**Linear motor stage, 960 mm stroke**

**Who needs it and why**
- Public hospital laboratories, which buy sample-sorting lines by tender. The line builder needs a stage that carries a loaded tube-rack handler along each line.
- Bids are compared on price and on upkeep by the hospital's own fitters.

**Performance**
- Stroke 960 mm, level use only
- Payload 25 kg, lying flat
- Speed 2 m/s, acceleration 10 m/s² with full payload
- One full-stroke move every 2.5 s, 16 hours a day
- Returns to a position within 0.01 mm
- A runaway at full speed and payload must be caught at either end

**Size and mass**
- Length up to 1,450 mm, including anything that sweeps past the ends
- Width up to 220 mm, without mating plugs
- Load face up to 130 mm above the bed
- Mass up to 25 kg

**What it mates with**
- Bed: two rows of ten M5 threads, rows 92 mm apart, pitch 120 mm; two 8 mm dowels 960 mm apart on the centre line. Bolted from above.
- Payload plate: two rows 137 mm apart. Each row has M5 screws at 25, 50 and 80 mm either side of the middle, and a 5 mm dowel in the middle.
- Servo drive in the cabinet: 230 V AC, 2.5 A continuous, 10 A peak, with safe torque off. It also gives 5 V for position feedback. The cabinet gives 24 V.
- Leads from the cabinet end in M12 connectors to IEC 61076-2.

**Surroundings and upkeep**
- Indoors; dust, labels and dropped screws fall from above. The line's guard keeps hands out.
- Greased without dismantling; moving leads changed by unplugging.

**Volume, price and maker**
- 400 a year; price from the works under €2,500.
- The maker is a precision machining and assembly shop. It grinds flat faces 1.2 m long, but no curved profiles of that length. Its long-bed machine cannot tap or ream.

---

**1. What the duty asks of the motor**

I allow 4.6 kg for the carriage, so 29.6 kg moves. At 10 m/s² that takes 296 N, plus about 10 N of friction, an estimate still to be tested. A 960 mm move has two ramps of 0.2 s and 0.28 s at speed. Over a 2.5 s cycle the effective force is √((306² + 286²) × 0.2 / 2.5) ≈ 118 N. A coil unit rated at 152 N continuous and 609 N peak covers this, and its 2.5 A and 10 A suit the drive.

**2. One row of magnets, and a pull to live with**

An ironless coil would run without magnetic pull, but it needs magnets on both sides: 240 over this track instead of 120. The price decides for an iron-core coil over a single row. Five bought segments of 240 mm make the track.

The cost is a pull of about 1 kN on the carriage, even with the power off. The air gap is 0.8 mm. A 19 mm aluminium spacer joins coil and table. Its last facing cut takes up the scatter of the stack, and it leads the heat into the table.

**3. The bolt rows fix the base**

Bed bolts stand 46 mm from the centre line. A 9 mm hole for the head, 1 mm of metal and a 6 mm raceway bring the side to 46 + 4.5 + 1 + 6 = 57.5 mm, so the base is 115 mm wide. The channel is 78 mm wide and leaves 5.5 mm beside the 67 mm coil.

Profile rails on the wall tops are the alternative. A 15 mm rail over the wall would cover the bolts. Moved clear of them, it makes the base at least 2 × (46 + 4.5 + 15) = 131 mm wide. The width limit allows that, but it costs 16 mm more aluminium along 1.2 m. I set the raceways into the outer sides instead, with a guide bar running outside each wall.

**4. Raceways that this shop can fit**

A curved groove 1.2 m long cannot be ground here. The shop grinds two flat-bottomed slots in one setting and presses in bought, ready-ground strips of 10 x 6 mm. Each C45 guide bar holds a 10 x 5 mm strip and a return bore. Seventy 5 mm balls circulate in each bar, 32 of them in the loaded row.

**5. How tightly the balls sit**

Magnets and weight press down with 1,000 + 290 = 1,290 N. Through 45° contacts this wedges each wall inward with 645 N. The preload must exceed that to keep the upper contacts bearing. Each long strip stands 0.025 mm proud, so the span is 0.05 mm tight. I estimate 0.88 kN on each bar, to be tested. This compares even loads at rest. The coil's 15 mm offset and the payload's pitching, at least 250 N × 96 mm = 24 N·m at full acceleration, load one end more. The upper contacts there must be worked out before release, and the strips set prouder if they let go.

The walls must be stiff for so small an interference to work. Each has three 8 mm cells parted by 3 mm webs, not one tall void.

The slot floors are held to ±0.005 mm over the span. Every base is measured, and balls in 0.001 mm grades take out its error. Each bar swings about one dowel until the grooves gauge parallel. Ten M3 screws of class 12.9 then hold it: at 4 kN each and a friction of 0.15 they resist 6 kN. I estimate 4.9 kN on a bar in a runaway, to be tested.

**6. A cover that takes no stroke**

A runaway stops 501 mm from the middle, so a bellows that folds to an eighth needs 1,002 / 7 = 143 mm on each side of the table. Only 8 mm is free there, so the stage would grow by 2 × 135 mm to 1,510 mm, past the 1,450 mm limit. A fixed steel strip takes no length.

The table therefore passes under the strip, and two wings rise beside it to the load face at 118 mm. Wings 13 mm wide, centred on the payload's rows, make the table 150 mm wide.

The strip is hard-rolled 301, 114 x 0.5 mm. Drawn to 500 N over 1,168 mm it sags 4.4 N/m × 1.168² / (8 × 500) = 1.5 mm, and stays 11 mm above the table.

**7. Catching a runaway**

Full speed brings ½ × 29.6 × 2² = 59 J. A motor still pushing with 609 N from the limit switch to the end, 18 mm, adds 11 J. Two hollow buffers on each end plate take 92 J in 12 mm. They meet the table at 489 mm, 9 mm past the stroke. At 501 mm the table's nose meets the plate.

**8. Feedback and leads on one side**

- A magnetic tape with a 1 micron head costs less than an optical scale and tolerates dust. The head runs at 0.6 mm.
- Slotted switches mark both limits and home.
- The drag chain has a 28 mm radius and stays 50 mm below the load face. A round motor lead would be too thick for it, so that lead is flat, 3.5 mm thick: 28 / 3.5 = 8 times its thickness.
- The motor and encoder leads unplug on the carriage and end in sockets on the frame. The Hall lead unplugs at both its boards.
- Tray and socket bracket stay bare, so that one M4 screw bonds them to the base.

**How the pieces are made**

- Base and table: 6063-T6 extrusions, with seats, pockets, dowel slots and clearances milled. At 400 a year the dies cost less than milling from solid. The base's threads and reamed holes go to a drill jig.
- End plates, tension blocks, spacer, head bracket and connector box: milled 6061-T6.
- Guide bars: milled C45, slot ground last.
- Return caps and guides: moulded acetal, four of each per stage.
- Strip, clamp bars, scrapers, wipers and sheet brackets: laser-cut, and bent where needed.
- Bought: coil, track, raceways, balls, tape and head, switches, chain, buffers, connectors.

**Assembly and service**

1. Press the raceways into the base and measure the span.
2. Screw down four track segments, leaving one end bare.
3. Fill the guide bars with the chosen ball grade. Fit them to the table and gauge them parallel. Add spacer, coil and Hall board.
4. Run the carriage on from a transfer rail at the bare end, under restraint. Lay the last segment and fit the stop screws.
5. Fit tape, head, flag, slot nuts and end plates.
6. Fit tray, switches, socket bracket, box, chain and leads.
7. Hang the tension blocks, clamp the strip and draw it taut.

Grease enters through a flush nipple in each bar. The far one is reached through a 17 mm gap between two brackets and needs a slim nozzle.

**Check against the brief**

The temperature sensor and the changes to the lead connectors and clips required below before release are not yet in the model.

- Stroke: met, 960 mm plus 9 mm at each end.
- Payload, speed, acceleration: met on force, 306 N of 609 N; ball life to be tested.
- Duty: met on force, 118 N of 152 N; temperature to be tested. At 16 × 3,600 / 2.5 = 23,040 moves a day, the flex life of leads and chain is not shown; their makers must confirm it at this radius.
- Return within 0.01 mm: missed when the base warms, to be tested at a steady temperature; the head resolves 0.001 mm. But the tape follows the base, and 1 K of warming can move its far end 0.022 mm. The drive needs a correction from a temperature sensor on the base, which the model lacks.
- Runaway: met on energy, 70 J of 92 J; the end plates' screws and the ball guides to be tested.
- Length: met, 1,240 mm, or 1,297 mm with the chain's turn at the far end of a runaway, of 1,450 mm.
- Width: met, 192 mm of 220 mm. Load face: met, 118 mm of 130 mm.
- Mass: met; the pieces add up to about 20.3 kg of 25 kg.
- Bed: met. The bolts fit, and one dowel hole is a slot along the base, with 0.5 mm of room either way. Two round holes would miss: the dowels would have at most 0.009 mm of play (m6 in H7), and a base 1 K warmer than the bed takes 960 × 23 × 10⁻⁶ = 0.022 mm.
- Payload plate: met. The screws fit, and one dowel hole is a slot across the table, again with 0.5 mm either way. Two round holes would leave at most 0.008 mm of play, and a table 3 K warmer than the plate takes 137 × 23 × 10⁻⁶ × 3 = 0.009 mm.
- Drive and connectors: met. The duty takes 2.5 × 118 / 152 = 1.9 A of 2.5 A, acceleration 2.5 × 306 / 152 = 5.0 A of 10 A, and three M12 sockets take the leads.
- Bolting from above: met, but the strip must come off and the hole caps be drawn first.
- Falling dirt: met for magnets and raceways, from straight above. Tray and chain lie open beside the base: to be tested. The side gaps rely on the line's guard to keep hands out.
- Greasing: met.
- Lead changes: missed in part. Each moving lead has a connector at both ends, but the panel nuts of the motor and encoder sockets and the motor lead's clip and earth lug must be undone too, and the encoder lead's clip sits behind the chain bracket, which must come off. The Hall lead's inner plug is reached through a 26 x 20 mm window in the table, with the strip off. Before release, the motor and encoder leads must plug into sockets that stay on the bracket, the Hall lead must unplug outside wing and box, and every clip on these leads must open by hand from outside. The room for this has to be worked out, and it adds to the price.
- Price: not costed; parts and labour must be added up against €2,500 before release. The single magnet row, the extrusions and the magnetic tape serve it.

Heat is still open. A table 19 K warmer than the base opens the span by 116 mm × 23 × 10⁻⁶ × 19 = 0.05 mm, which is the whole interference. The upper contacts let go from about 5 K. At rest the magnets then keep the balls seated, but the load face gives about 13 microns under 50 N from the side, against about 1 when cold. Both are estimates. The line builder must be asked whether that is stiff enough at full duty; the answer isn't in yet. If it is not, the payload plate must be cooled. Heat reaches that plate only through the two wings, so whether this keeps the table within 5 K of the base is to be tested.

design.py (build123d, millimetres) builds the pieces and their assembly, and ends with product, the parts list, where each made piece names the folder of its shop programs. Its other words: bodies: what moves as one, the first standing still; joins: how the copies of a body hold; joints: a tree, each at 0 in the pose drawn; stops: copies that meet at the end of a range; cables: drawn only; order: each copy with the way it comes from, and how far; show: about six seconds of the product at work; stands: false if it is held, hung or bolted down; mounted: what a wall, door or bench holds; slings: cloth or cord fast to two bodies; carries: the load of its use; yearly: how many are made in a year; spec: the ratings, loads, sizes and flows of such a product; drives: what moves each axis; tools: tool points with their payload; tolerances: datums, sizes and fits that matter, by piece. Part 1 of 3:

FILE: design.py
"""Linear motor stage: 115 mm wide, 960 mm stroke, guides embedded in the base, tensioned cover strip."""
import math
from collections import namedtuple

from build123d import *


# Holes: a depth of None goes through
PITCH = {2.5: 0.45, 3: 0.5, 4: 0.7, 5: 0.8, 6: 1, 8: 1, 12: 1}
CLEAR = {2.5: 2.7, 3: 3.4, 4: 4.3, 5: 5.5}
CAP_HEADS = {2.5: (4.5, 2.5, 2), 3: (5.5, 3, 2.5), 4: (7, 4, 3), 5: (8.5, 5, 4)}  # ISO 4762: diameter, height, key
BUTTON_HEADS = {2.5: (4.7, 1.4, 1.5), 3: (5.7, 1.65, 2), 4: (7.6, 2.2, 2.5)}  # ISO 7380
MOUTH, DRILL_POINT, REAM_STOCK = 0.3, 140, 0.2
Tapped = namedtuple("Tapped", "d depth")
Reamed = namedtuple("Reamed", "d depth")
Drilled = namedtuple("Drilled", "d depth")
Sunk = namedtuple("Sunk", "d head_d head_depth")
# Of two dowels, one enters a reamed hole and the other a slot that points at it, so that their pitch may err
DOWEL_FLOAT, DOWEL_PLAY = 1, 0.02  # along the slot, and across it
Slotted = namedtuple("Slotted", "d depth along play", defaults=[DOWEL_PLAY])

# Axis
LENGTH, WIDTH = 1240, 115
STROKE, OVERTRAVEL = 960, 9
SIDE = WIDTH / 2
REACH = STROKE / 2 + OVERTRAVEL

# End plates
END_T, END_H, END_LIP, END_STEP, END_CHAMFER = 16, 112, 10, 98, 3
END_SCREWS = [(-47, 52), (47, 52), (-44, 9), (0, 9), (44, 9)]
END_SCREW_HOLE, END_SCREW_TAP = Sunk(CLEAR[5], 9.5, 5.5), Tapped(5, 16)  # depths
END_DOWELS, END_DOWEL_HOLE = [(-26.5, 7), (26.5, 7)], Reamed(4, 6.5)
END_DOWEL_SLOT = Slotted(*END_DOWEL_HOLE, (0, 1, 0))
BUFFER_Y, BUFFER_Z, BUFFER_TAP, BUFFER_STUD = 25, 79, Tapped(6, 10.5), 9
BUFFERS = [(-BUFFER_Y, BUFFER_Z), (BUFFER_Y, BUFFER_Z)]
BUFFER_D, BUFFER_L, BUFFER_NOSE, BUFFER_WALL, BUFFER_STROKE = 28, 26, 18, 3.5, 12  # a pair takes 92 J; the rated load at full speed brings 59 J, and the motor 11 J more

# Base
BASE_L, BASE_H, BASE_CHAMFER, FOOT_CHAMFER = LENGTH - 2 * END_T, 68, 2, 1
CHANNEL_W, FLOOR_T, SEAT_W, SEAT_Z = 78, 15, 62.2, 14
VOIDS, VOID_R = [(6, 22, 3.5, 10.5), (31, 39, 3.5, 10.5)], 2  # y0, y1, z0, z1
CELL_W, CELL_R, CELL_COUNT, WEB_T = 8, 3, 3, 3  # cells in each wall, on the line of its bolts; the webs between them stiffen it against the balls' push
CELL_ZS = [FLOOR_T + CELL_W / 2 + k * (CELL_W + WEB_T) for k in range(CELL_COUNT)]
SLOT_LOW, SLOT_HIGH, SLOT_MOUTH = 14.5, 26.5, 4.5
SLOT_LIP, SLOT_W, SLOT_DEPTH, PROFILE_R = 1.5, 7.4, 3.7, 0.5  # T-slots for 7 mm slot nuts
DRIP_Z, DRIP_W, DRIP_DEPTH = 48.5, 5, 3
BOLT_PITCH, BOLT_COUNT, BOLT_Y = 120, 10, 46
BOLT_HOLE = Sunk(CLEAR[5], 9, BASE_H - SEAT_Z)  # ISO 4762 M5 heads bear on the solid foot, under the cells
BOLTS = [((k - (BOLT_COUNT - 1) / 2) * BOLT_PITCH, s * BOLT_Y) for s in (-1, 1) for k in range(BOLT_COUNT)]
HOLE_CAP_D = 10
HOLE_CAP_T, HOLE_CAP_WALL, HOLE_CAP_BEAD, HOLE_CAP_PLAY, HOLE_CAP_TIGHT, PRY_W, PRY_DEPTH = 2.5, 0.7, 0.5, 0.1, 0.2, 2, 1.2
HOLE_CAP_SEAT = Sunk(BOLT_HOLE.head_d, HOLE_CAP_D, HOLE_CAP_T)
STOP_X, STOP_TAP = 591, Tapped(4, 7.5)  # these screws keep the carriage on while an end plate is off
STOPS = [(e * STOP_X, s * BOLT_Y) for e in (-1, 1) for s in (-1, 1)]
BED_DOWELS, BED_DOWEL_HOLE = [(-STROKE / 2, 0), (STROKE / 2, 0)], Reamed(8, 8)  # for ISO 2338 8 m6
BED_DOWEL_SLOT = Slotted(*BED_DOWEL_HOLE, (1, 0, 0))

# Cover strip, clamp bars and tension blocks
COVER_W, COVER_Z = 114, 108
COVER_T = 0.5  # hard-rolled strip, which springs back from a thumb's push
CLAMP_W, CLAMP_T, CLAMP_PLAY = 13, 3, 0.5
BLOCK_L, TENSION_GAP, COVER_SCREW_PITCH = 24, 2, 20
BLOCK_X = LENGTH / 2 - END_LIP - TENSION_GAP - BLOCK_L
BLOCK_H, BLOCK_SEAT = COVER_Z + CLAMP_T - END_STEP, COVER_Z - COVER_T - END_STEP
COVER_L = 2 * (BLOCK_X + CLAMP_W)
CLAMP_YS, CLAMP_TAP = [(k - 2.5) * COVER_SCREW_PITCH for k in range(6)], Tapped(3, None)
PULL_YS, PULL_Z = [(k - 2) * COVER_SCREW_PITCH for k in range(5)], 104
PULL_HOLE, PULL_TAP = Sunk(CLEAR[3], 6.2, 3.5), Tapped(3, 10)  # depths

# Table
TABLE_L, TABLE_W, TABLE_Z, LOAD_Z = 190, 150, 70, 118
WING_W, WING_STEP, WING_STEP_Z, SHOULDER_Z = 13, 3, 109, 95
DECK_Z, DECK_W = 84, 100
FLANK = TABLE_W / 2
LOAD_Y = FLANK - WING_W / 2
LOAD_HOLES, LOAD_TAP = [(e * x, s * LOAD_Y) for s in (-1, 1) for e in (-1, 1) for x in (25, 50, 80)], Tapped(5, 10)  # thread
LOAD_DOWELS, LOAD_DOWEL_HOLE = [(0, -LOAD_Y), (0, LOAD_Y)], Reamed(5, 10)  # for ISO 2338 5 m6
LOAD_DOWEL_SLOT = Slotted(*LOAD_DOWEL_HOLE, (0, 1, 0))
INNER_HOLES, OUTER_HOLES = [(15, 99), (33, 99)], [(75, 106), (87, 106), (84, 83)]
FLANK_HOLES, FLANK_TAP = [(e * x, z) for e in (-1, 1) for x, z in INNER_HOLES + OUTER_HOLES], Tapped(3, 8)  # thread
RIB_W, RIB_Z, RECESS_W, RECESS_R = BUFFER_NOSE, 90, 38, 5.5  # the buffers meet the ends of two ribs
STRIKE_X = BASE_L / 2 - BUFFER_L - REACH
NOSE_X, NOSE_W = STRIKE_X + BUFFER_L - BUFFER_STROKE, 2 * BUFFER_Y - RECESS_W  # meets the end plate when the buffers are spent
STOP_POCKET_L, STOP_POCKET_W, STOP_POCKET_H = 10.5, 10, 3  # still clear of the stop screws then
WINDOW_X, WINDOW_L, WINDOW_W = -70, 26, 20
WAY_X, WAY_Z, WAY_HOLE, WAY_GROMMET_L = -54.5, 94, Drilled(17, None), 8  # the coil's plug passes window and wing
MOTOR_WAY_X, HALL_WAY_X = WAY_X - 3.5, WAY_X + 4.5
DECK_EARTH, EARTH_TAP, EARTH_SEAT_D, EARTH_SEAT_DEPTH = (-72, -BUFFER_Y), Tapped(4, 10.5), 9.5, 0.3  # seat and thread stay bare
EARTH_Z = RIB_Z - EARTH_SEAT_DEPTH

# Ball guides: y counts from the side of the base, z from the plane of the balls
GUIDE_Z, BAR_H, BAR_IN, BAR_SETBACK = 60, 20, 1, 0.2
BAR_OUT = FLANK - SIDE - BAR_SETBACK
RACE_H, RACE_T, RACE_TIGHT, RACE_END_PLAY = 10, 6, 0.04, 0.4
RACE_PROUD = 0.025  # a light preload, nearly all of it taken up by the spring of walls and table; under a warm table the magnets' pull keeps the balls seated
RACE_FLOOR = SIDE - RACE_T + RACE_PROUD
BAR_RACE_T, BAR_RACE_TIGHT, BAR_RACE_END_PLAY = 5, 0.03, 0.1
SEAT_BAND, RACE_MATCH, BAR_RACE_MATCH = 0.005, 0.003, 0.002  # plus or minus from one slot's floor to the other; a rail's groove to its back, from end to end
# Each bar swings about one dowel, in the slot of the other, until the two grooves gauge parallel; its screws then clamp it
# The balls come in grades 0.001 apart, and are picked to take out the error of the measured span
BALL_D, BALL_PITCH, ROW_BALLS, TURN_ANGLE = 5, 5.02, 32, 46
ROW_Y, TURN_R, RETURN_D = BAR_IN / 2, 6.5, 5.6
GROOVE_R, CONTACT_ANGLE, WIRE_SLIT, GREASE_SLIT = 2.6, 45, (3.9, 2.1), (2.6, 1.2)  # gothic arch; depth and width of the slit in its bottom
GROOVE_OFFSET = (GROOVE_R - BALL_D / 2) * math.sin(math.radians(CONTACT_ANGLE))
LEAD_IN, CROWN = [(0, 0.6), (3, 0)], [(0, 0.4), (1.5, 0.02), (10, 0)]  # distance from a rail's end, and how far the groove is eased there
TURN_Y, RETURN_Y = ROW_Y + TURN_R, ROW_Y + 2 * TURN_R
CAP_W, CAP_H, WIPER_T, WIPER_SQUEEZE, SCRAPER_T, DRAFT = 16.1, 19.6, 2, 0.3, 1, 0.6
COLLAR_D, COLLAR_L, COLLAR_PLAY = 3.5, 16, 0.1
CAP_L, BAR_L = COLLAR_L - WIPER_T + WIPER_SQUEEZE, TABLE_L - 2 * (COLLAR_L + SCRAPER_T)
TONGUE_R, TONGUE_W, TONGUE_X, WIPER_R, SCRAPER_R = 2.2, 3, 4.3, 2.7, 2.2  # the wiper's lip presses 0.2 into the raceway
CAP_SCREW_Y, CAP_SCREW_Z, CAP_TAP, CAP_TAP_MOUTH = 9.25, 6.8, Tapped(2.5, 5), 0.1
PEG_Y, PEG_D, PEG_L, PEG_PLAY, PEG_HOLE_DEPTH = 14.5, 2, 2, 0.2, 3
PAIRED_CORINGS = [(4.4, 6.8, 3.8, 3.2, 11.8), (14.1, 6.3, 3.6, 4.2, 11.8), (4.2, 2.9, 4, 2.2, 3.9)]  # y, z, width, height, depth
CORINGS = [(14.2, 0, 3.4, 5.4, 5.8), (9.4, 0, 3.4, 7.4, 3.7), *[(y, s * z, *size) for y, z, *size in PAIRED_CORINGS for s in (-1, 1)]]
INNER_R, INNER_L, INNER_PLAY = TURN_R - RETURN_D / 2, 7.8, 0.15
WIRE_D, WIRE_R, WIRE_LEG, WIRE_Y = 1.5, 3, 8, -2.85
WIRE_X = BAR_L / 2 + CAP_L - WIRE_D / 2
BAR_SCREW_XS, BAR_SCREW_Y = [(k - 4.5) * 14 for k in range(10)], 8.3
BAR_SCREW_HOLE, BAR_TAP = Sunk(CLEAR[3], 6.2, 3.5), Tapped(3, 10)
BAR_DOWEL_XS, BAR_DOWEL_HOLE = (-42, 42), Reamed(3, 5.5)
BAR_DOWEL_SLOT = Slotted(*BAR_DOWEL_HOLE, (1, 0, 0), play=0.1)
OIL_Z, NIPPLE_HOLE, NIPPLE_TIGHT = -5, Reamed(3, 4), 0.03
DUCT_D, DUCT_Y = 2.5, 12.2  # from the nipple up into the return bore, beside the balls' track; it admits a deburring tool, and the table closes its top

# Motor
POLE, TRACK_POLES, TRACK_COUNT = 10, 24, 5
TRACK_L, TRACK_W, TRACK_T, TRACK_JOINT = POLE * TRACK_POLES, 62, 4, 0.2
MAGNET_L, MAGNET_W, MAGNET_T, SKIN_T, AIR_GAP = 44, 9, 3, 0.2, 0.8
TRACK_XS = [(k - (TRACK_COUNT - 1) / 2) * TRACK_L for k in range(TRACK_COUNT)]
TRACK_HOLES, TRACK_TAP = [(x, s * 26.5) for s in (-1, 1) for x in (-80, 0, 80)], Tapped(4, None)
COIL_L, COIL_W, COIL_H, COIL_X = 146, 67, 29, 15  # off centre, so that the Hall holder lies under the table too
CORE_L, TEETH, TOOTH_W, YOKE_T = 14 * POLE, 12, 5.5, 14
WINDING_L, WINDING_T, WINDING_H = 58, 2.9, 14.5
COIL_Z = SEAT_Z + TRACK_T + MAGNET_T + SKIN_T + AIR_GAP
COIL_SCREWS, COIL_TAP = [(x, s * 9) for s in (-1, 1) for x in (-60, -20, 20, 60)], Tapped(5, 9.5)
COIL_SCREW_HOLE = Sunk(CLEAR[5], 9.5, 5)
SPACER_W, SPACER_R, SPACER_H = 44, 3, TABLE_Z - COIL_Z - COIL_H
SPACER_DOWELS, SPACER_DOWEL_HOLE = [(-40, 0), (40, 0)], Reamed(4, 6.5)
SPACER_DOWEL_SLOT = Slotted(*SPACER_DOWEL_HOLE, (1, 0, 0))

# Hall board: x counts from the end of the coil unit, z from its underside
PCB_T, PCB_R, PCB_TAP = 1.6, 1.5, Tapped(2.5, None)
HOLDER_L, HOLDER_W, HOLDER_H, HOLDER_BACK, HOLDER_SHELF, HOLDER_LIFT = 31, 46, 28, 4, 7, 0.5
HOLDER_NOTCH_W, HOLDER_NOTCH_Z, LEAD_Z = 16, 17, 23
HOLDER_SCREWS, HOLDER_TAP = [(-18, LEAD_Z), (18, LEAD_Z)], Tapped(3, 6)
HALL_L, HALL_W, HALL_X, HALL_HOLES = 26, 46, 18, [(7, -18.5), (7, 18.5)]
HALL_PLUG, THERMISTOR_PLUG, LATCH_Y, LATCH_PITCH = (0, -8), (-5, 17), 5, 2 * POLE / 3
PLUG_PITCH, PLUG_ENDS, PLUG_T, PLUG_L = 1.25, 3.25, 4.3, 7.3  # JST GH, mated

# Encoder and switches, on the far side
SCALE_L, SCALE_W, SCALE_T, SCALE_Z, HEAD_GAP = 1020, 10, 1.4, 39, 0.6  # the head reads at 0.1 to 1.5
SCALE_Y, SCALE_SEAT_W = SIDE - 1, 10.5  # the seat is cut with the raceway slots
HEAD_L, HEAD_W, HEAD_H, HEAD_SCREW_Y, HEAD_HOLE = 32, 28, 10, 8, 3.7
HEAD_X, HEAD_SPAN = -(INNER_HOLES[0][0] + INNER_HOLES[1][0]) / 2, INNER_HOLES[1][0] - INNER_HOLES[0][0]
HEAD_SCREWS = [(e * HEAD_SPAN / 2, HEAD_SCREW_Y) for e in (-1, 1)]
HEAD_BRACKET_H, HEAD_BRACKET_T, HEAD_FOOT_T, HEAD_FOOT_H = 61, 4, 12, 5
HEAD_BRACKET_Z = SCALE_Z + HEAD_H / 2
TAB_X, TAB_W, TAB_TOP = 81, 24, 112  # flag and chain bracket on the wing
FLAG_T, FLAG_R, FLAG_JOG_Z, FLAG_ANGLE, FLAG_BOTTOM, BEAM_Y = 2, 2, 48, 45, 25.5, 7.5
BLADE_X, BLADE_JOG_Z = 21, 60  # a blade on the chain bracket trips the plus switch, which stands outside the chain
SWITCH_L, SWITCH_W, SWITCH_H, SWITCH_SLOT, SWITCH_EAR_T, SWITCH_SPAN = 7, 15.5, 12, 6, 3.5, 17
SWITCH_BOTTOM, LIMIT_TRIP, HOME_OFFSET = -7, STROKE / 2 + 3, 36
MINUS_X, PLUS_X = -TAB_X - TAB_W / 2 - LIMIT_TRIP, BLADE_X + TAB_W / 2 + LIMIT_TRIP
NUT_L, NUT_W, NUT_T = 10, 7, 3

# Drag chain and its tray, on the far side
SHEET_T, SHEET_R, BRACKET_T, BRACKET_R, BEND_RELIEF = 1.5, 1.5, 2, 2, 3
TRAY_START, TRAY_END, TRAY_BACK_H, TRAY_EDGE, APRON_START, APRON_EDGE = -595, LENGTH / 2, 19, 84, -265, 108
LIP_START, LIP_Y, LIP_H, LIP_TAB_W, LIP_TAB_H, STANDOFF_L = 145, 88, 14, 30, 33, 5
TRAY_SCREW_XS, LOW_HEAD = (-500, -340, 210, 380, 570), (6, 0.8, 2)  # their heads clear the chain
SWITCHES = [(MINUS_X, SIDE), (MINUS_X + HOME_OFFSET, SIDE), (PLUS_X, LIP_Y - SHEET_T + STANDOFF_L)]
SWITCH_SCREWS = [(x + e * SWITCH_SPAN / 2, y) for x, y in SWITCHES for e in (-1, 1)]
STANDOFF_XS = [x for x, y in SWITCH_SCREWS if y > SIDE]
CHAIN_W, CHAIN_H, CHAIN_SIDE, CHAIN_BAR, CHAIN_R, CHAIN_LINK, CHAIN_RUN = 24, 10, 2, 1.5, 28, 15, 17
CHAIN_X, CHAIN_Y, DIVIDER_Y, DIVIDER_T = 130, 73, 72, 1
CHAIN_TONGUE_L, CHAIN_GRIP_L, CHAIN_EAR_W, CHAIN_EAR_T = 18, 8, 8, 2
CHAIN_START, CHAIN_END_L = CHAIN_X - CHAIN_TONGUE_L, CHAIN_TONGUE_L + CHAIN_GRIP_L
CHAIN_LOW = SHEET_T + CHAIN_H / 2
CHAIN_HIGH, CHAIN_TURN_X = CHAIN_LOW + 2 * CHAIN_R, CHAIN_X + CHAIN_GRIP_L + CHAIN_RUN * CHAIN_LINK
CHAIN_STUDS = [(CHAIN_START + x, CHAIN_Y + (CHAIN_W + CHAIN_EAR_W) / 2) for x in (6, 20)]
CHAIN_SCREWS = [(CHAIN_START + x, 66) for x in (5, 14)]
SHELF_Z, ARM_BOTTOM, ARM_TOP, STUD_HOLE, CLINCH_HOLE = CHAIN_HIGH - CHAIN_H / 2, 36, 51, 3, 4.2

# Couplings on the chain bracket, each in P-clips: thread, diameter, length of the male and of the female half, x where they meet, z
Coupling = namedtuple("Coupling", "thread d male_l female_l x z")
MOTOR_COUPLING, ENCODER_COUPLING = Coupling(12, 15, 40, 44, 32, 71), Coupling(8, 10, 30, 32, 50, 33.5)  # IEC 61076-2 M12 and M8
COUPLING_NOSE, BOOT_L, BOOT_TAPER, CLIP_W, CLIP_ARM, CLIP_T = 8, 10, 2, 8, 6.5, 1.5
MOTOR_CLIPS = [(x, MOTOR_COUPLING.z + MOTOR_COUPLING.d / 2 + CLIP_ARM) for x in (14, 54)]
HALL_CLIP, ENCODER_CLIP = INNER_HOLES[1], (66, ENCODER_COUPLING.z + ENCODER_COUPLING.d / 2 + CLIP_ARM)

# Socket bracket, where the motor and encoder leads end
BULKHEAD_X, BULKHEAD_EDGE, BULKHEAD_LEG_END, BULKHEAD_BOTTOM, BULKHEAD_TOP = 20, 106, 96, 3, 23
BULKHEAD_SCREW_XS, BULKHEAD_YS, BULKHEAD_Z, BULKHEAD_HOLE = (34, 72), (96, 74), 13, 12.2
PASS_Y, PASS_W, PASS_Z, SOCKET_BODY_L, SOCKET_NUT_T = 85, 10, 6.5, 32, 3  # the Hall and plus leads pass under it
BOND_X, BOND_Z, BOND_TAP = 88, 7.5, Tapped(4, 12.5)  # clamps bracket and tray, both bare, to a bare patch of the base
LUG_D, LUG_T, LUG_L, WASHER_T = 8, 0.8, 12, 0.5

# Connector box, for signals only: x counts from its middle, y from its back, z from its underside
BOX_X, BOX_L, BOX_W, BOX_H, BOX_FLOOR = -185, 120, 48, 20, 5
BOX_WALL, BOX_END, BOX_R, BOX_EAR_L, BOX_EAR_T, BOX_CHAMFER = 5, 3, 3.5, 14, 2, 1.2
BOX_Y = SIDE + SHEET_T
BOX_SCREW_XS = [e * (BOX_L / 2 + BOX_EAR_L - 5.5) for e in (-1, 1)]
LID_SCREWS, LID_TAP = [(e * 53, y) for e in (-1, 1) for y in (BOX_WALL / 2, BOX_W - BOX_WALL / 2)], Tapped(2.5, 6)
ENTRY_W, ENTRY_Z, ENTRY_FLANGE, SOCKET_Z = 27, 7, 1.5, 12
SOCKET_X, SOCKET_TAP, SOCKET_AF, SOCKET_FRONT, SOCKET_BACK = -40, Tapped(12, None), 14, 10, 9  # IEC 61076-2 M12 x 1
JUNCTION_X, JUNCTION_L, JUNCTION_W, JUNCTION_LIFT = 6, 48, 36, 2
JUNCTION_HOLES = [(e * 10, s * 14) for e in (-1, 1) for s in (-1, 1)]
JUNCTION_PLUGS = {"minus": (-1, -5, 3), "home": (-1, -13.4, 3), "plus": (1, -12, 3), "hall": (1, -1, 6), "socket": (-1, 8.4, 11)}  # edge, y, ways
LAMPS, PIPE_D, PIPE_L, PIPE_TIGHT = [(-3, -4 - 5 * k) for k in range(3)], 3, 11, 0.1
WINDOWS = [(JUNCTION_X + x, BOX_W / 2 + y) for x, y in LAMPS]

# Leads: diameter, and y in the chain and in the box's entry
Lead = namedtuple("Lead", "d chain_y entry_y")
MOTOR_LEAD, ENCODER_LEAD, HALL_LEAD = Lead(3.5, 78, None), Lead(3.5, 65.3, None), Lead(3, 69.6, 84)
MOTOR_LEAD_W, COIL_LEAD_D, EARTH_D = 9, 6.5, 2.2  # the motor lead is flat, the coil's own lead round
PLUS_LEAD, MINUS_LEAD, HOME_LEAD = Lead(3, None, 73), Lead(3, None, 78), Lead(3, None, 73)
LANE_Y, LANE_Z, LANE_PITCH, HOLDFAST_L, HOLDFAST_W, HOLDFAST_H = 66.5, 4, 5, 10, 11, 5  # the thin leads along the tray
LANE_XS, PASS_XS, LIP_XS = (-450, -360), (40, -50), (470, 380, 290, 200)  # their clips

ON_FLOOR = (Align.CENTER, Align.CENTER, Align.MIN)
HANGING = (Align.CENTER, Align.CENTER, Align.MAX)


def pilot(hole):
    """Diameter and full depth of the drill that goes before a tap or a reamer."""
    if isinstance(hole, Tapped):
        return round(hole.d - PITCH[hole.d] + 0.001, 1 if hole.d > 3 else 2), hole.depth and hole.depth + 2 * PITCH[hole.d]
    return hole.d - REAM_STOCK, hole.depth + 1


def point_length(d):
    return d / 2 / math.tan(math.radians(DRILL_POINT / 2))


def turned(outline):
    """A solid about z from its (radius, z) outline."""
    with BuildPart(mode=Mode.PRIVATE) as part:
        with BuildSketch(Plane.XZ):
            Polygon(*outline, align=None)
        revolve(axis=Axis.Z)
    return part.part


def sink(hole, plane, places, through=None, mouth=MOUTH):
    """Cuts a hole feature into the part being built, against the plane's normal."""
    r = hole.d / 2
    if isinstance(hole, Sunk):
        outline = [(hole.head_d / 2 + mouth, 0), (hole.head_d / 2, -mouth), (hole.head_d / 2, -hole.head_depth), (r, -hole.head_depth), (r, -through), (0, -through)]
    elif hole.depth is None:
        outline = [(r + mouth, 0), (r, -mouth), (r, -through), (0, -through)]
    else:
        d, depth = pilot(hole)
        outline = [(r + mouth, 0), (r, -mouth), (r, -hole.depth), (d / 2, -hole.depth), (d / 2, -depth), (0, -depth - point_length(d))]
    cutter = turned([(0, 0), *outline])
    with Locations(*[Plane(origin=place, z_dir=plane.z_dir) for place in places]):
        add(cutter, mode=Mode.SUBTRACT)


def dowel_slot(slot, plane, place):
    """Cuts a dowel's slot, with its lead-in, into the part being built, against the plane's normal."""
    width = slot.d + slot.play
    with BuildPart(mode=Mode.PRIVATE) as cutter:
        with BuildSketch():
            SlotCenterToCenter(DOWEL_FLOAT, width)
        extrude(amount=-slot.depth)
        with BuildSketch():
            SlotCenterToCenter(DOWEL_FLOAT, width + 2 * MOUTH)
        extrude(amount=-MOUTH, taper=45)
    with Locations(Plane(origin=place, x_dir=slot.along, z_dir=plane.z_dir)):
        add(cutter.part, mode=Mode.SUBTRACT)


def drill(d, plane, places, depth):
    """Cuts plain holes into the part being built, against the plane's normal."""
    with Locations(*[Plane(origin=place, z_dir=plane.z_dir) for place in places]):
        Cylinder(d / 2, depth, align=HANGING, mode=Mode.SUBTRACT)


TOP, UNDER, RIGHT, LEFT, FAR, NEAR = Plane.XY, Plane.YX, Plane.YZ, Plane.ZY, Plane.ZX, Plane.XZ


# ---------------------------------------------------------------- frame

def base_section(stock=0):
    """The extruded section in y and z; stock stands on the faces that are milled."""
    with BuildSketch(mode=Mode.PRIVATE) as section:
        wall = CHANNEL_W / 2
        Polygon((0, -stock), (SIDE - FOOT_CHAMFER - stock, -stock), (SIDE, FOOT_CHAMFER), (SIDE, BASE_H - BASE_CHAMFER),
                (SIDE - BASE_CHAMFER - stock, BASE_H + stock), (wall + BASE_CHAMFER + stock, BASE_H + stock), (wall, BASE_H - BASE_CHAMFER),
                (wall, FLOOR_T), (0, FLOOR_T), align=None)
        fillet([v for v in section.vertices() if (v.X, v.Y) == (wall, FLOOR_T)], VOID_R)
        for y0, y1, z0, z1 in VOIDS:
            with Locations(((y0 + y1) / 2, (z0 + z1) / 2)):
                RectangleRounded(y1 - y0, z1 - z0, VOID_R, mode=Mode.SUBTRACT)
        with Locations(*[(BOLT_Y, z) for z in CELL_ZS]):
            RectangleRounded(CELL_W, CELL_W, CELL_R, mode=Mode.SUBTRACT)
        with Locations((SIDE - SLOT_LIP - SLOT_DEPTH / 2, SLOT_LOW), (SIDE - SLOT_LIP - SLOT_DEPTH / 2, SLOT_HIGH)):
            RectangleRounded(SLOT_DEPTH, SLOT_W, PROFILE_R, mode=Mode.SUBTRACT)
        with Locations((SIDE, SLOT_LOW), (SIDE, SLOT_HIGH)):
            Rectangle(2 * SLOT_LIP + SLOT_DEPTH, SLOT_MOUTH, mode=Mode.SUBTRACT)
        with Locations((SIDE, DRIP_Z)):
            RectangleRounded(2 * DRIP_DEPTH, DRIP_W, PROFILE_R, mode=Mode.SUBTRACT)
        with Locations((SIDE, GUIDE_Z)):
            Rectangle(2 * (SIDE - RACE_FLOOR - stock), RACE_H - RACE_TIGHT - 2 * stock, mode=Mode.SUBTRACT)
        mirror(about=Plane.YZ)
    return section.sketch


def make_base():
    with BuildPart() as base:
        extrude(Plane.YZ * base_section(), amount=BASE_L / 2, both=True)
        with Locations((0, 0, SEAT_Z)):
            Box(BASE_L, SEAT_W, FLOOR_T, align=ON_FLOOR, mode=Mode.SUBTRACT)
        with Locations((0, SCALE_Y, SCALE_Z)):
            Box(BASE_L, SCALE_SEAT_W, SCALE_SEAT_W, align=(Align.CENTER, Align.MIN, Align.CENTER), mode=Mode.SUBTRACT)
        sink(BOLT_HOLE, TOP, [(x, y, BASE_H) for x, y in BOLTS], through=BASE_H)
        sink(HOLE_CAP_SEAT, TOP, [(x, y, BASE_H) for x, y in BOLTS], through=2 * HOLE_CAP_T)
        sink(STOP_TAP, TOP, [(x, y, BASE_H) for x, y in STOPS])
        sink(TRACK_TAP, UNDER, [(at + x, y, 0) for at in TRACK_XS for x, y in TRACK_HOLES], through=SEAT_Z)
        sink(BED_DOWEL_HOLE, UNDER, [(*BED_DOWELS[0], 0)])
        dowel_slot(BED_DOWEL_SLOT, UNDER, (*BED_DOWELS[1], 0))
        sink(BOND_TAP, FAR, [(BOND_X, SIDE, BOND_Z)])
        for end, x in ((LEFT, -BASE_L / 2), (RIGHT, BASE_L / 2)):
            sink(END_SCREW_TAP, end, [(x, y, z) for y, z in END_SCREWS])
            sink(END_DOWEL_HOLE, end, [(x, y, z) for y, z in END_DOWELS])
    return base.part


def end_outline(height):
    return [(-SIDE, 0), (SIDE, 0), (SIDE, height - END_CHAMFER), (SIDE - END_CHAMFER, height), (END_CHAMFER - SIDE, height), (-SIDE, height - END_CHAMFER)]


def make_end_plate():
    """x = 0 lies against the base; the step carries the tension block."""
    with BuildPart() as plate:
        with BuildSketch(Plane.YZ):
            Polygon(*end_outline(END_STEP), align=None)
        extrude(amount=END_T - END_LIP)
        with BuildSketch(Plane.YZ.offset(END_T - END_LIP)):
            Polygon(*end_outline(END_H), align=None)
        extrude(amount=END_LIP)
        sink(END_SCREW_HOLE, RIGHT, [(END_T, y, z) for y, z in END_SCREWS], through=END_T)
        sink(PULL_HOLE, RIGHT, [(END_T, y, PULL_Z) for y in PULL_YS], through=END_LIP)
        sink(END_DOWEL_HOLE, LEFT, [(0, *END_DOWELS[0])])
        dowel_slot(END_DOWEL_SLOT, LEFT, (0, *END_DOWELS[1]))
        sink(BUFFER_TAP, LEFT, [(0, y, z) for y, z in BUFFERS])
    return plate.part


def make_tension_block():
    """Strip and clamp bar lie in the rebate; five screws draw the block toward the end plate."""
    with BuildPart() as block:
        Box(BLOCK_L, COVER_W, BLOCK_H, align=(Align.MIN, Align.CENTER, Align.MIN))
        with Locations((0, 0, BLOCK_SEAT)):
            Box(CLAMP_W + CLAMP_PLAY, COVER_W, BLOCK_H, align=(Align.MIN, Align.CENTER, Align.MIN), mode=Mode.SUBTRACT)
        chamfer(block.edges().filter_by(Axis.X).group_by(Axis.Z)[-1], END_CHAMFER)
        sink(CLAMP_TAP, TOP, [(CLAMP_W / 2, y, BLOCK_SEAT) for y in CLAMP_YS], through=BLOCK_SEAT)
        sink(PULL_TAP, RIGHT, [(BLOCK_L, y, PULL_Z - END_STEP) for y in PULL_YS])
    return block.part


def make_clamp_bar():
    with BuildPart() as bar:
        with BuildSketch():
            RectangleRounded(CLAMP_W, COVER_W, PROFILE_R)
            with Locations(*[(0, y) for y in CLAMP_YS]):
                Circle(CLEAR[3] / 2, mode=Mode.SUBTRACT)
        extrude(amount=CLAMP_T)
    return bar.part


def make_cover_strip():
    with BuildPart() as strip:
        with BuildSketch():
            RectangleRounded(COVER_L, COVER_W, PROFILE_R)
            with Locations(*[(e * (COVER_L - CLAMP_W) / 2, y) for e in (-1, 1) for y in CLAMP_YS]):
                Circle(CLEAR[3] / 2, mode=Mode.SUBTRACT)
        extrude(amount=COVER_T)
    return strip.part


# ---------------------------------------------------------------- carriage

def table_section(stock=0):
    """The extruded section in y and z, with z counted from the bed."""
    inner = FLANK - WING_W
    with BuildSketch(mode=Mode.PRIVATE) as section:
        Polygon((0, TABLE_Z - stock), (FLANK + stock, TABLE_Z - stock), (FLANK + stock, LOAD_Z + stock), (inner, LOAD_Z + stock), (inner, WING_STEP_Z),
                (inner - WING_STEP, WING_STEP_Z - WING_STEP), (inner - WING_STEP, SHOULDER_Z), (DECK_W / 2, SHOULDER_Z), (DECK_W / 2, DECK_Z), (0, DECK_Z), align=None)
        with Locations((BUFFER_Y, DECK_Z)):
            Rectangle(RIB_W, RIB_Z - DECK_Z, align=(Align.CENTER, Align.MIN))
        fillet([v for v in section.vertices() if v.X > 0 and v.Y in (SHOULDER_Z, RIB_Z, DECK_Z)], PROFILE_R)
        mirror(about=Plane.YZ)
    return section.sketch


def make_table():
    with BuildPart() as table:
        extrude(Plane.YZ * table_section(), amount=TABLE_L / 2, both=True)
        with Locations((0, 0, TABLE_Z)):
            Box(2 * NOSE_X, NOSE_W, DECK_Z - TABLE_Z, align=ON_FLOOR)
        with BuildSketch(Plane.XY.offset(TABLE_Z)):
            with GridLocations(2 * STRIKE_X + RECESS_W, 2 * BUFFER_Y, 2, 2):
                RectangleRounded(RECESS_W, RECESS_W, RECESS_R)
            with Locations((WINDOW_X, 0)):
                RectangleRounded(WINDOW_L, WINDOW_W, RECESS_R)
        extrude(amount=RIB_Z - TABLE_Z, mode=Mode.SUBTRACT)
        with BuildSketch(Plane.XY.offset(TABLE_Z)), GridLocations(TABLE_L, 2 * BOLT_Y, 2, 2):
            SlotOverall(2 * STOP_POCKET_L, STOP_POCKET_W)
        extrude(amount=STOP_POCKET_H, mode=Mode.SUBTRACT)
        sink(WAY_HOLE, FAR, [(WAY_X, FLANK, WAY_Z)], through=FLANK - DECK_W / 2)
        sink(LOAD_TAP, TOP, [(x, y, LOAD_Z) for x, y in LOAD_HOLES])
        sink(LOAD_DOWEL_HOLE, TOP, [(*LOAD_DOWELS[0], LOAD_Z)])
        dowel_slot(LOAD_DOWEL_SLOT, TOP, (*LOAD_DOWELS[1], LOAD_Z))
        sink(COIL_SCREW_HOLE, TOP, [(COIL_X + x, y, DECK_Z) for x, y in COIL_SCREWS], through=DECK_Z - TABLE_Z)
        drill(EARTH_SEAT_D, TOP, [(*DECK_EARTH, RIB_Z)], EARTH_SEAT_DEPTH)
        sink(EARTH_TAP, TOP, [(*DECK_EARTH, EARTH_Z)])
        sink(SPACER_DOWEL_HOLE, UNDER, [(COIL_X + x, y, TABLE_Z) for x, y in SPACER_DOWELS])
        for flank, s in ((NEAR, -1), (FAR, 1)):
            sink(FLANK_TAP, flank, [(x, s * FLANK, z) for x, z in FLANK_HOLES])
            sink(BAR_TAP, UNDER, [(x, s * (SIDE + BAR_SCREW_Y), TABLE_Z) for x in BAR_SCREW_XS])
            sink(BAR_DOWEL_HOLE, UNDER, [(x, s * (SIDE + BAR_SCREW_Y), TABLE_Z) for x in BAR_DOWEL_XS])
        sink(FLANK_TAP, FAR, [(x, FLANK, z) for x, z in MOTOR_CLIPS])
    return table.part


def make_guide_bar():
    """The slot takes a length of raceway, in which the balls carry the load; they run back through the bore."""
    with BuildPart() as bar:
        with Locations((0, BAR_IN, 0)):
            Box(BAR_L, BAR_OUT - BAR_IN, BAR_H, align=(Align.CENTER, Align.MIN, Align.CENTER))
            Box(BAR_L, BAR_RACE_T, RACE_H - BAR_RACE_TIGHT, align=(Align.CENTER, Align.MIN, Align.CENTER), mode=Mode.SUBTRACT)
        chamfer(bar.edges().filter_by(Axis.X).group_by(Axis.Y)[-1], MOUTH)
        drill(RETURN_D, RIGHT, [(BAR_L / 2, RETURN_Y, 0)], BAR_L)
        sink(NIPPLE_HOLE, FAR, [(0, BAR_OUT, OIL_Z)])
        drill(DUCT_D, TOP, [(0, DUCT_Y, BAR_H / 2)], BAR_H / 2 - OIL_Z)
        with Locations((0, DUCT_Y, OIL_Z)):
            Cone(0, DUCT_D / 2, point_length(DUCT_D), align=HANGING, mode=Mode.SUBTRACT)
        sink(BAR_SCREW_HOLE, UNDER, [(x, BAR_SCREW_Y, -BAR_H / 2) for x in BAR_SCREW_XS], through=BAR_H)
        sink(BAR_DOWEL_HOLE, TOP, [(BAR_DOWEL_XS[0], BAR_SCREW_Y, BAR_H / 2)])
        dowel_slot(BAR_DOWEL_SLOT, TOP, (BAR_DOWEL_XS[1], BAR_SCREW_Y, BAR_H / 2))
        for end, x in ((LEFT, -BAR_L / 2), (RIGHT, BAR_L / 2)):
            sink(CAP_TAP, end, [(x, CAP_SCREW_Y, s * CAP_SCREW_Z) for s in (-1, 1)], mouth=CAP_TAP_MOUTH)
            drill(PEG_D + PEG_PLAY, end, [(x, PEG_Y, s * CAP_SCREW_Z) for s in (-1, 1)], PEG_HOLE_DEPTH)
    return bar.part


def make_grease_nipple():
    """z = 0 is flush with the bar; a sprung ball shuts its funnel."""
    r, length = (NIPPLE_HOLE.d + NIPPLE_TIGHT) / 2, NIPPLE_HOLE.depth
    with BuildPart() as nipple:
        Cylinder(r, length, align=HANGING)
        chamfer(nipple.edges().sort_by(Axis.Z)[0], MOUTH)
        Cone(r / 3, r - MOUTH, r / 2, align=HANGING, mode=Mode.SUBTRACT)
        drill(r, UNDER, [(0, 0, -length)], length / 2)
    return nipple.part


def raceway(length, thickness, slit, easing):
    """y = 0 is its face. The groove is eased toward both ends, so that a ball takes its load by degrees."""
    half = [(GROOVE_R + more, length / 2 - back) for back, more in easing]
    flank = turned([(0, length / 2), *half, *[(r, -x) for r, x in half[::-1]], (0, -length / 2)])
    with BuildPart() as rail:
        with BuildSketch(Plane.YZ) as section:
            Rectangle(thickness, RACE_H / 2, align=(Align.MAX, Align.MIN))
            chamfer(section.vertices().group_by(Axis.X)[0].sort_by(Axis.Y)[-1], MOUTH)
            Rectangle(*slit, align=(Align.MAX, Align.CENTER), mode=Mode.SUBTRACT)
        extrude(amount=length / 2, both=True)
        with Locations(facing(RIGHT, 0, ROW_Y + GROOVE_OFFSET, -GROOVE_OFFSET)):
            add(flank, mode=Mode.SUBTRACT)
        mirror(about=Plane.XY)
    return rail.part


def make_return_cap():
    """x = 0 lies on the end of the guide bar; the tongue lifts the balls out of the raceway."""
    bore = (COLLAR_D + COLLAR_PLAY) / 2
    with BuildPart() as cap:
        with BuildSketch(Plane.YZ):
            with Locations((BAR_IN, 0)):
                Rectangle(CAP_W, CAP_H, align=(Align.MIN, Align.CENTER))
        extrude(amount=CAP_L, taper=DRAFT)
        with BuildSketch(Plane.YZ.offset(TONGUE_X)):
            with Locations((ROW_Y, 0)):
                Circle(TONGUE_R)
            Rectangle(4 * TONGUE_R, TONGUE_W, mode=Mode.INTERSECT)
        extrude(amount=CAP_L - TONGUE_X, taper=DRAFT)
        add(cap_pocket(), mode=Mode.SUBTRACT)
        with BuildSketch():
            with Locations((CAP_L, WIRE_Y - WIRE_D)):
                Rectangle(2 * WIRE_R + WIRE_D, WIRE_LEG + 2 * WIRE_D, align=(Align.CENTER, Align.MIN))
            with Locations((CAP_L - WIRE_D, WIRE_Y + WIRE_D / 2)):
                RectangleRounded(CAP_L, 2 * WIRE_LEG, WIRE_R - WIRE_D / 2, align=(Align.MAX, Align.MIN), mode=Mode.SUBTRACT)
        extrude(amount=WIRE_D / 2, both=True, mode=Mode.SUBTRACT)
        with Locations(*[Plane(origin=(0, CAP_SCREW_Y, s * CAP_SCREW_Z), z_dir=RIGHT.z_dir) for s in (-1, 1)]):
            Cone(bore, bore + CAP_L * math.tan(math.radians(DRAFT)), CAP_L, align=ON_FLOOR, mode=Mode.SUBTRACT)
        for y, z, width, height, depth in CORINGS:
            with BuildSketch(Plane.YZ.offset(CAP_L)), Locations((y, z)):
                RectangleRounded(width, height, 1)
            extrude(amount=-depth, taper=2 * DRAFT, mode=Mode.SUBTRACT)
        with BuildSketch(Plane.YZ):
            with Locations(*[(PEG_Y, s * CAP_SCREW_Z) for s in (-1, 1)]):
                Circle(PEG_D / 2)
        extrude(amount=-PEG_L)
    return cap.part


def cap_pocket():
    """The balls' way round the turn, with the seat of the return guide."""
    r, seat_r, seat_z, lean = RETURN_D / 2, INNER_R + INNER_PLAY, INNER_L / 2 + INNER_PLAY, math.tan(math.radians(2 * DRAFT))
    with BuildPart(mode=Mode.PRIVATE) as pocket:
        with BuildSketch(Plane.YZ):
            with BuildLine():
                half = [(0, seat_z + seat_r * lean), (seat_r, seat_z), (seat_r, r + r * lean), (TURN_R, r)]
                Polyline(*[(TURN_Y - y, -z) for y, z in half[::-1]], *[(TURN_Y - y, z) for y, z in half])
                ThreePointArc((ROW_Y, r), (ROW_Y - r, 0), (ROW_Y, -r))
            make_face()
        revolve(axis=Axis((0, TURN_Y, 0), (0, 0, 1)), revolution_arc=180)
    return pocket.part


def make_return_guide():
    """The half-round inner wall of the turn."""
    crown = INNER_L / 2 + INNER_R * math.tan(math.radians(2 * DRAFT))
    with BuildPart() as guide:
        with BuildSketch(Plane.YZ):
            Polygon((0, -crown), (0, crown), (-INNER_R, INNER_L / 2), (-INNER_R, -INNER_L / 2), align=None)
        revolve(axis=Axis.Z, revolution_arc=180)
    return guide.part


def make_ball_retainer():
    with BuildPart() as retainer:
        with BuildLine() as path:
            FilletPolyline((-WIRE_X, WIRE_Y + WIRE_LEG), (-WIRE_X, WIRE_Y), (WIRE_X, WIRE_Y), (WIRE_X, WIRE_Y + WIRE_LEG), radius=WIRE_R)
        with BuildSketch(Plane(origin=(-WIRE_X, WIRE_Y + WIRE_LEG, 0), z_dir=(0, -1, 0))):
            Circle(WIRE_D / 2)
        sweep(path=path.wire())
    return retainer.part


def lip_plate(lip_r, thickness, hole_d, tab=None):
    """The outline of a cap with a round lip that runs in the raceway; x across the guide, y upward."""
    with BuildPart() as plate:
        with BuildSketch():
            with Locations((BAR_IN, 0)):
                RectangleRounded(CAP_W, CAP_H, PROFILE_R, align=(Align.MIN, Align.CENTER))
            with Locations((ROW_Y, 0)):
                Circle(lip_r)
            if tab:
                Rectangle(*tab, align=(Align.MAX, Align.CENTER))
            with Locations(*[(CAP_SCREW_Y, s * CAP_SCREW_Z) for s in (-1, 1)]):
                Circle(hole_d / 2, mode=Mode.SUBTRACT)
        extrude(amount=thickness)
    return plate.part


def make_wiper():
    """Steel collars pass through it and the cap, and take the screws' force to the bar; squeezed between scraper and cap, it holds the cap down."""
    return lip_plate(WIPER_R, WIPER_T, COLLAR_D, WIRE_SLIT)


def make_scraper():
    return lip_plate(SCRAPER_R, SCRAPER_T, CLEAR[2.5])


def make_ball():
    with BuildPart() as ball:
        Sphere(BALL_D / 2)
    return ball.part

def ball_places():
    """One circuit: the return row, the two turns, and the loaded row midway between its grooves."""
    xs = [(k - (ROW_BALLS - 1) / 2) * BALL_PITCH for k in range(ROW_BALLS)]
    turns = [(e * (BAR_L / 2 + TURN_R * math.cos(a)), TURN_Y + TURN_R * math.sin(a)) for e in (-1, 1) for a in (math.radians(k * TURN_ANGLE) for k in (-1, 1, 0))]
    return [(x, RETURN_Y) for x in xs] + turns + [(x, ROW_Y + RACE_PROUD / 2) for x in xs]


# ---------------------------------------------------------------- motor

def make_coil_spacer():
    """Its height sets the air gap."""
    with BuildPart() as spacer:
        with BuildSketch():
            RectangleRounded(CORE_L, SPACER_W, SPACER_R)
        extrude(amount=SPACER_H)
        drill(CLEAR[5], TOP, [(x, y, SPACER_H) for x, y in COIL_SCREWS], SPACER_H)
        sink(SPACER_DOWEL_HOLE, TOP, [(*SPACER_DOWELS[0], SPACER_H)])
        dowel_slot(SPACER_DOWEL_SLOT, TOP, (*SPACER_DOWELS[1], SPACER_H))
    return spacer.part


def make_coil_core():
    """The lamination stack: twelve teeth over fourteen poles, their faces flush with the potting."""
    with BuildPart() as core:
        with Locations((0, 0, COIL_H)):
            Box(CORE_L, MAGNET_L, YOKE_T, align=HANGING)
        with GridLocations(CORE_L / TEETH, 0, TEETH, 1):
            Box(TOOTH_W, MAGNET_L, COIL_H - YOKE_T, align=ON_FLOOR)
        drill(COIL_TAP.d, TOP, [(x, y, COIL_H) for x, y in COIL_SCREWS], COIL_TAP.depth)
        drill(HOLDER_TAP.d, RIGHT, [(CORE_L / 2, y, z) for y, z in HOLDER_SCREWS], HOLDER_TAP.depth)
    return core.part


def make_winding():
    with BuildPart() as winding:
        with BuildSketch():
            SlotOverall(WINDING_L, TOOTH_W + 2 * WINDING_T, rotation=90)
            Rectangle(TOOTH_W, MAGNET_L, mode=Mode.SUBTRACT)
        extrude(amount=WINDING_H)
    return winding.part


def make_coil_potting():
    with BuildPart() as potting:
        with BuildSketch():
            RectangleRounded(COIL_L, COIL_W, SPACER_R)
        extrude(amount=COIL_H)
        with Locations((0, 0, COIL_H)):
            Box(CORE_L, MAGNET_L, YOKE_T, align=HANGING, mode=Mode.SUBTRACT)
        with GridLocations(CORE_L / TEETH, 0, TEETH, 1):
            Box(TOOTH_W, MAGNET_L, COIL_H - YOKE_T, align=ON_FLOOR, mode=Mode.SUBTRACT)
        with BuildSketch(Plane.XY.offset(COIL_H - YOKE_T)), GridLocations(CORE_L / TEETH, 0, TEETH, 1):
            SlotOverall(WINDING_L, TOOTH_W + 2 * WINDING_T, rotation=90)
        extrude(amount=-WINDING_H, mode=Mode.SUBTRACT)
        drill(CLEAR[3], RIGHT, [(COIL_L / 2, y, z) for y, z in HOLDER_SCREWS], (COIL_L - CORE_L) / 2)
    return potting.part


def make_track_plate():
    with BuildPart() as plate:
        Box(TRACK_L - TRACK_JOINT, TRACK_W, TRACK_T, align=ON_FLOOR)
        drill(CLEAR[4], TOP, [(x, y, TRACK_T) for x, y in TRACK_HOLES], TRACK_T)
    return plate.part


def make_magnet():
    with BuildPart() as magnet:
        Box(MAGNET_W, MAGNET_L, MAGNET_T, align=ON_FLOOR)
    return magnet.part


def make_track_skin():
    with BuildPart() as skin:
        Box(TRACK_L - TRACK_JOINT, MAGNET_L + 2 * SKIN_T, MAGNET_T + SKIN_T, align=ON_FLOOR)
        Box(TRACK_L, MAGNET_L, MAGNET_T, align=ON_FLOOR, mode=Mode.SUBTRACT)
    return skin.part


def make_hall_holder():
    with BuildPart() as holder:
        with BuildSketch(Plane.XZ):
            Polygon((0, HOLDER_LIFT), (HOLDER_L, HOLDER_LIFT), (HOLDER_L, HOLDER_SHELF), (HOLDER_BACK, HOLDER_SHELF), (HOLDER_BACK, HOLDER_H), (0, HOLDER_H), align=None)
        extrude(amount=HOLDER_W / 2, both=True)
        with Locations((0, 0, HOLDER_NOTCH_Z)):
            Box(HOLDER_L, HOLDER_NOTCH_W, HOLDER_H, align=ON_FLOOR, mode=Mode.SUBTRACT)
        drill(CLEAR[3], RIGHT, [(HOLDER_BACK, y, z) for y, z in HOLDER_SCREWS], HOLDER_BACK)
        sink(PCB_TAP, UNDER, [(HALL_X + x, y, HOLDER_LIFT) for x, y in HALL_HOLES], through=HOLDER_SHELF)
    return holder.part


def bare_board(length, width, holes):
    with BuildPart() as board:
        with BuildSketch():
            RectangleRounded(length, width, PCB_R)
            with Locations(*holes):
                Circle(CLEAR[2.5] / 2, mode=Mode.SUBTRACT)
        extrude(amount=PCB_T)
    return board.part


def make_hall_board():
    return bare_board(HALL_L, HALL_W, HALL_HOLES)


def make_junction_board():
    return bare_board(JUNCTION_L, JUNCTION_W, JUNCTION_HOLES)


def plug(ways, upright=False):
    """A keyed and latched header with its plug in; the lead leaves upward, or along x."""
    width = ways * PLUG_PITCH + PLUG_ENDS
    with BuildPart() as body:
        Box(*((width, PLUG_T, PLUG_L) if upright else (PLUG_L, width, PLUG_T)), align=ON_FLOOR)
        chamfer(body.edges().group_by(Axis.Z)[-1], MOUTH)
    return body.part


def cable_clip(d):
    """A P-clip; the origin is under its screw, and the lead runs along y."""
    r, arm = d / 2 + CLIP_T, d / 2 + CLIP_ARM
    with BuildPart() as clip:
        with BuildSketch(Plane.XZ):
            with Locations((CLIP_W / 2, 0)):
                Rectangle(arm + CLIP_W / 2, CLIP_T, align=(Align.MAX, Align.MIN))
            with Locations((-arm, r)):
                Circle(r)
                Circle(d / 2, mode=Mode.SUBTRACT)
        extrude(amount=CLIP_W / 2, both=True)
        drill(CLEAR[3], TOP, [(0, 0, CLIP_T)], CLIP_T)
    return clip.part


def coupling_half(coupling, male):
    """A moulded connector; z = 0 is where the halves meet, and its lead leaves at the bottom."""
    length = coupling.male_l if male else coupling.female_l
    with BuildPart() as half:
        Cylinder(coupling.d / 2, length, align=HANGING)
        chamfer(half.edges().sort_by(Axis.Z)[0], BOOT_L, BOOT_TAPER, reference=half.faces().filter_by(GeomType.CYLINDER)[0])
        chamfer(half.edges().sort_by(Axis.Z)[-1], MOUTH)
        if male:
            Cylinder(coupling.thread / 2, COUPLING_NOSE, align=ON_FLOOR)  # its pins and key
        else:
            drill(coupling.thread, TOP, [(0, 0, 0)], COUPLING_NOSE + 2)
    return half.part


def make_wing_grommet():
    """z = 0 is the flank of the carriage."""
    with BuildPart() as grommet:
        Cylinder(WAY_HOLE.d / 2, WAY_GROMMET_L, align=HANGING)
        Cylinder(WAY_HOLE.d / 2 + ENTRY_FLANGE, 1, align=ON_FLOOR)
        for d, x in ((COIL_LEAD_D, MOTOR_WAY_X), (HALL_LEAD.d, HALL_WAY_X)):
            drill(d, UNDER, [(0, x - WAY_X, -WAY_GROMMET_L)], 2 * WAY_GROMMET_L)
    return grommet.part


def make_holdfast():
    """A self-adhesive clip for two leads side by side."""
    with BuildPart() as clip:
        Box(HOLDFAST_L, HOLDFAST_W, HOLDFAST_H, align=ON_FLOOR)
        fillet(clip.edges().filter_by(Axis.X).group_by(Axis.Z)[-1], 1.5)
        drill(PLUS_LEAD.d, RIGHT, [(HOLDFAST_L / 2, s * LANE_PITCH / 2, LANE_Z - SHEET_T) for s in (-1, 1)], HOLDFAST_L)
    return clip.part


# ---------------------------------------------------------------- encoder, switches, chain

def make_scale():
    with BuildPart() as scale_tape:
        Box(SCALE_L, SCALE_T, SCALE_W, align=(Align.CENTER, Align.MIN, Align.CENTER))
    return scale_tape.part


def make_read_head():
    """y = 0 is the flank of the carriage."""
    with BuildPart() as head:
        with Locations((0, SCALE_Y + SCALE_T + HEAD_GAP - FLANK, 0)):
            Box(HEAD_L, HEAD_W, HEAD_H, align=(Align.CENTER, Align.MIN, Align.MAX))
        fillet(head.edges().filter_by(Axis.Z), 1)
        drill(3, TOP, [(x, y, 0) for x, y in HEAD_SCREWS], HEAD_H)
    return head.part


def make_head_bracket():
    """The wide holes in its foot leave room to set the gap with a shim."""
    with BuildPart() as bracket:
        with BuildSketch(Plane.YZ):
            Polygon((0, 0), (HEAD_FOOT_T, 0), (HEAD_FOOT_T, HEAD_FOOT_H), (HEAD_BRACKET_T, HEAD_FOOT_H), (HEAD_BRACKET_T, HEAD_BRACKET_H), (0, HEAD_BRACKET_H), align=None)
        extrude(amount=HEAD_L / 2, both=True)
        fillet(bracket.edges().filter_by(Axis.Y).group_by(Axis.Z)[-1], SPACER_R)
        drill(CLEAR[3], FAR, [(-x - HEAD_X, HEAD_BRACKET_T, z - HEAD_BRACKET_Z) for x, z in INNER_HOLES], HEAD_BRACKET_T)
        drill(HEAD_HOLE, UNDER, [(x, y, 0) for x, y in HEAD_SCREWS], HEAD_FOOT_H)
    return bracket.part


def bent_section(corners, t, r, plane=Plane.YZ):
    """Sheet of thickness t along a line of corners, bent to the inside radius r."""
    with BuildSketch(mode=Mode.PRIVATE) as section:
        with BuildLine():
            FilletPolyline(*corners, radius=r + t / 2)
        trace(line_width=t)
    return plane * section.sketch


def jogged(t, jog_z, beam_y):
    """The line of a blade that hangs from the wing and is cranked into a switch's beam."""
    y = FLANK + t / 2
    return [(y, TAB_TOP), (y, jog_z), (beam_y, jog_z - abs(beam_y - y) / math.tan(math.radians(FLAG_ANGLE))), (beam_y, FLAG_BOTTOM)]


FLAG_LINE, BLADE_LINE = jogged(FLAG_T, FLAG_JOG_Z, SIDE + BEAM_Y), jogged(BRACKET_T, BLADE_JOG_Z, SWITCHES[2][1] + BEAM_Y)
SHELF_LINE = [(FLANK + BRACKET_T / 2, ARM_BOTTOM), (FLANK + BRACKET_T / 2, SHELF_Z - BRACKET_T / 2), (CHAIN_Y - CHAIN_W / 2, SHELF_Z - BRACKET_T / 2)]
BLADE_EDGE, BLADE_ROOT, PLATE_END = BLADE_X + TAB_W / 2, BLADE_JOG_Z + BEND_RELIEF, TAB_X + TAB_W / 2
PLATE_OUTLINE = [(BLADE_EDGE, TAB_TOP), (BLADE_EDGE, BLADE_ROOT), (BLADE_EDGE + BEND_RELIEF, BLADE_ROOT), (BLADE_EDGE + BEND_RELIEF, ARM_BOTTOM),
                 (CHAIN_START, ARM_BOTTOM), (CHAIN_START, ARM_TOP), (PLATE_END, ARM_TOP), (PLATE_END, TAB_TOP)]
CLIP_SCREWS = [*MOTOR_CLIPS, HALL_CLIP]
TRAY_LINE = [(SIDE + SHEET_T / 2, TRAY_BACK_H), (SIDE + SHEET_T / 2, SHEET_T / 2), (LIP_Y - SHEET_T / 2, SHEET_T / 2), (LIP_Y - SHEET_T / 2, LIP_H)]
TRAY_HOLE_XS = sorted([*TRAY_SCREW_XS, *BULKHEAD_SCREW_XS, *[BOX_X + x for x in BOX_SCREW_XS]])
BULKHEAD_LINE = [(BULKHEAD_LEG_END, BOX_Y + BRACKET_T / 2), (BULKHEAD_X + BRACKET_T / 2, BOX_Y + BRACKET_T / 2), (BULKHEAD_X + BRACKET_T / 2, BULKHEAD_EDGE)]


def make_flag():
    with BuildPart() as flag:
        extrude(bent_section(FLAG_LINE, FLAG_T, FLAG_R), amount=TAB_W / 2, both=True)
        drill(CLEAR[3], FAR, [(TAB_X - x, FLANK + FLAG_T, z) for x, z in OUTER_HOLES], FLAG_T)
    return flag.part


def make_chain_bracket():
    """A plate on the far wing for the couplings, with a blade for the plus switch and an arm whose shelf takes the chain."""
    with BuildPart() as bracket:
        with BuildSketch(Plane.XZ.offset(-FLANK)):
            Polygon(*PLATE_OUTLINE, align=None)
        extrude(amount=BRACKET_T, dir=FAR.z_dir)
        extrude(bent_section(BLADE_LINE, BRACKET_T, BRACKET_R, Plane.YZ.offset(BLADE_X)), amount=TAB_W / 2, both=True)
        extrude(bent_section(SHELF_LINE, BRACKET_T, BRACKET_R, Plane.YZ.offset(CHAIN_START)), amount=CHAIN_END_L, dir=RIGHT.z_dir)
        drill(CLEAR[3], FAR, [(x, FLANK + BRACKET_T, z) for x, z in OUTER_HOLES + CLIP_SCREWS], BRACKET_T)
        drill(CLINCH_HOLE, FAR, [(ENCODER_CLIP[0], FLANK + BRACKET_T, ENCODER_CLIP[1])], BRACKET_T)
        drill(CLINCH_HOLE, TOP, [(x, y, SHELF_Z) for x, y in CHAIN_SCREWS], BRACKET_T)
    return bracket.part


def make_tray():
    """Bare, so that the bonding screw earths it. A lip guides the chain and holds the plus switch; an apron lies under the box and the sockets."""
    corner = (Align.MIN, Align.MIN, Align.MIN)
    with BuildPart() as tray:
        extrude(bent_section(TRAY_LINE, SHEET_T, SHEET_R, Plane.YZ.offset(TRAY_START)), amount=TRAY_END - TRAY_START, dir=RIGHT.z_dir)
        with Locations((TRAY_START, TRAY_EDGE, 0)):
            Box(LIP_START - TRAY_START, LIP_H, LIP_H, align=corner, mode=Mode.SUBTRACT)
        with Locations((APRON_START, TRAY_EDGE, 0)):
            Box(LIP_START - BEND_RELIEF - APRON_START, APRON_EDGE - TRAY_EDGE, SHEET_T, align=corner)
        with Locations((PLUS_X, LIP_Y, LIP_H)):
            Box(LIP_TAB_W, SHEET_T, LIP_TAB_H - LIP_H, align=(Align.CENTER, Align.MAX, Align.MIN))
        drill(CLEAR[3], FAR, [(x, BOX_Y, SLOT_LOW) for x in TRAY_HOLE_XS], SHEET_T)
        drill(CLEAR[4], FAR, [(BOND_X, BOX_Y, BOND_Z)], SHEET_T)
        drill(CLINCH_HOLE, FAR, [(x, LIP_Y, SLOT_HIGH) for x in STANDOFF_XS], SHEET_T)
        drill(STUD_HOLE, TOP, [(x, y, SHEET_T) for x, y in CHAIN_STUDS], SHEET_T)
    return tray.part
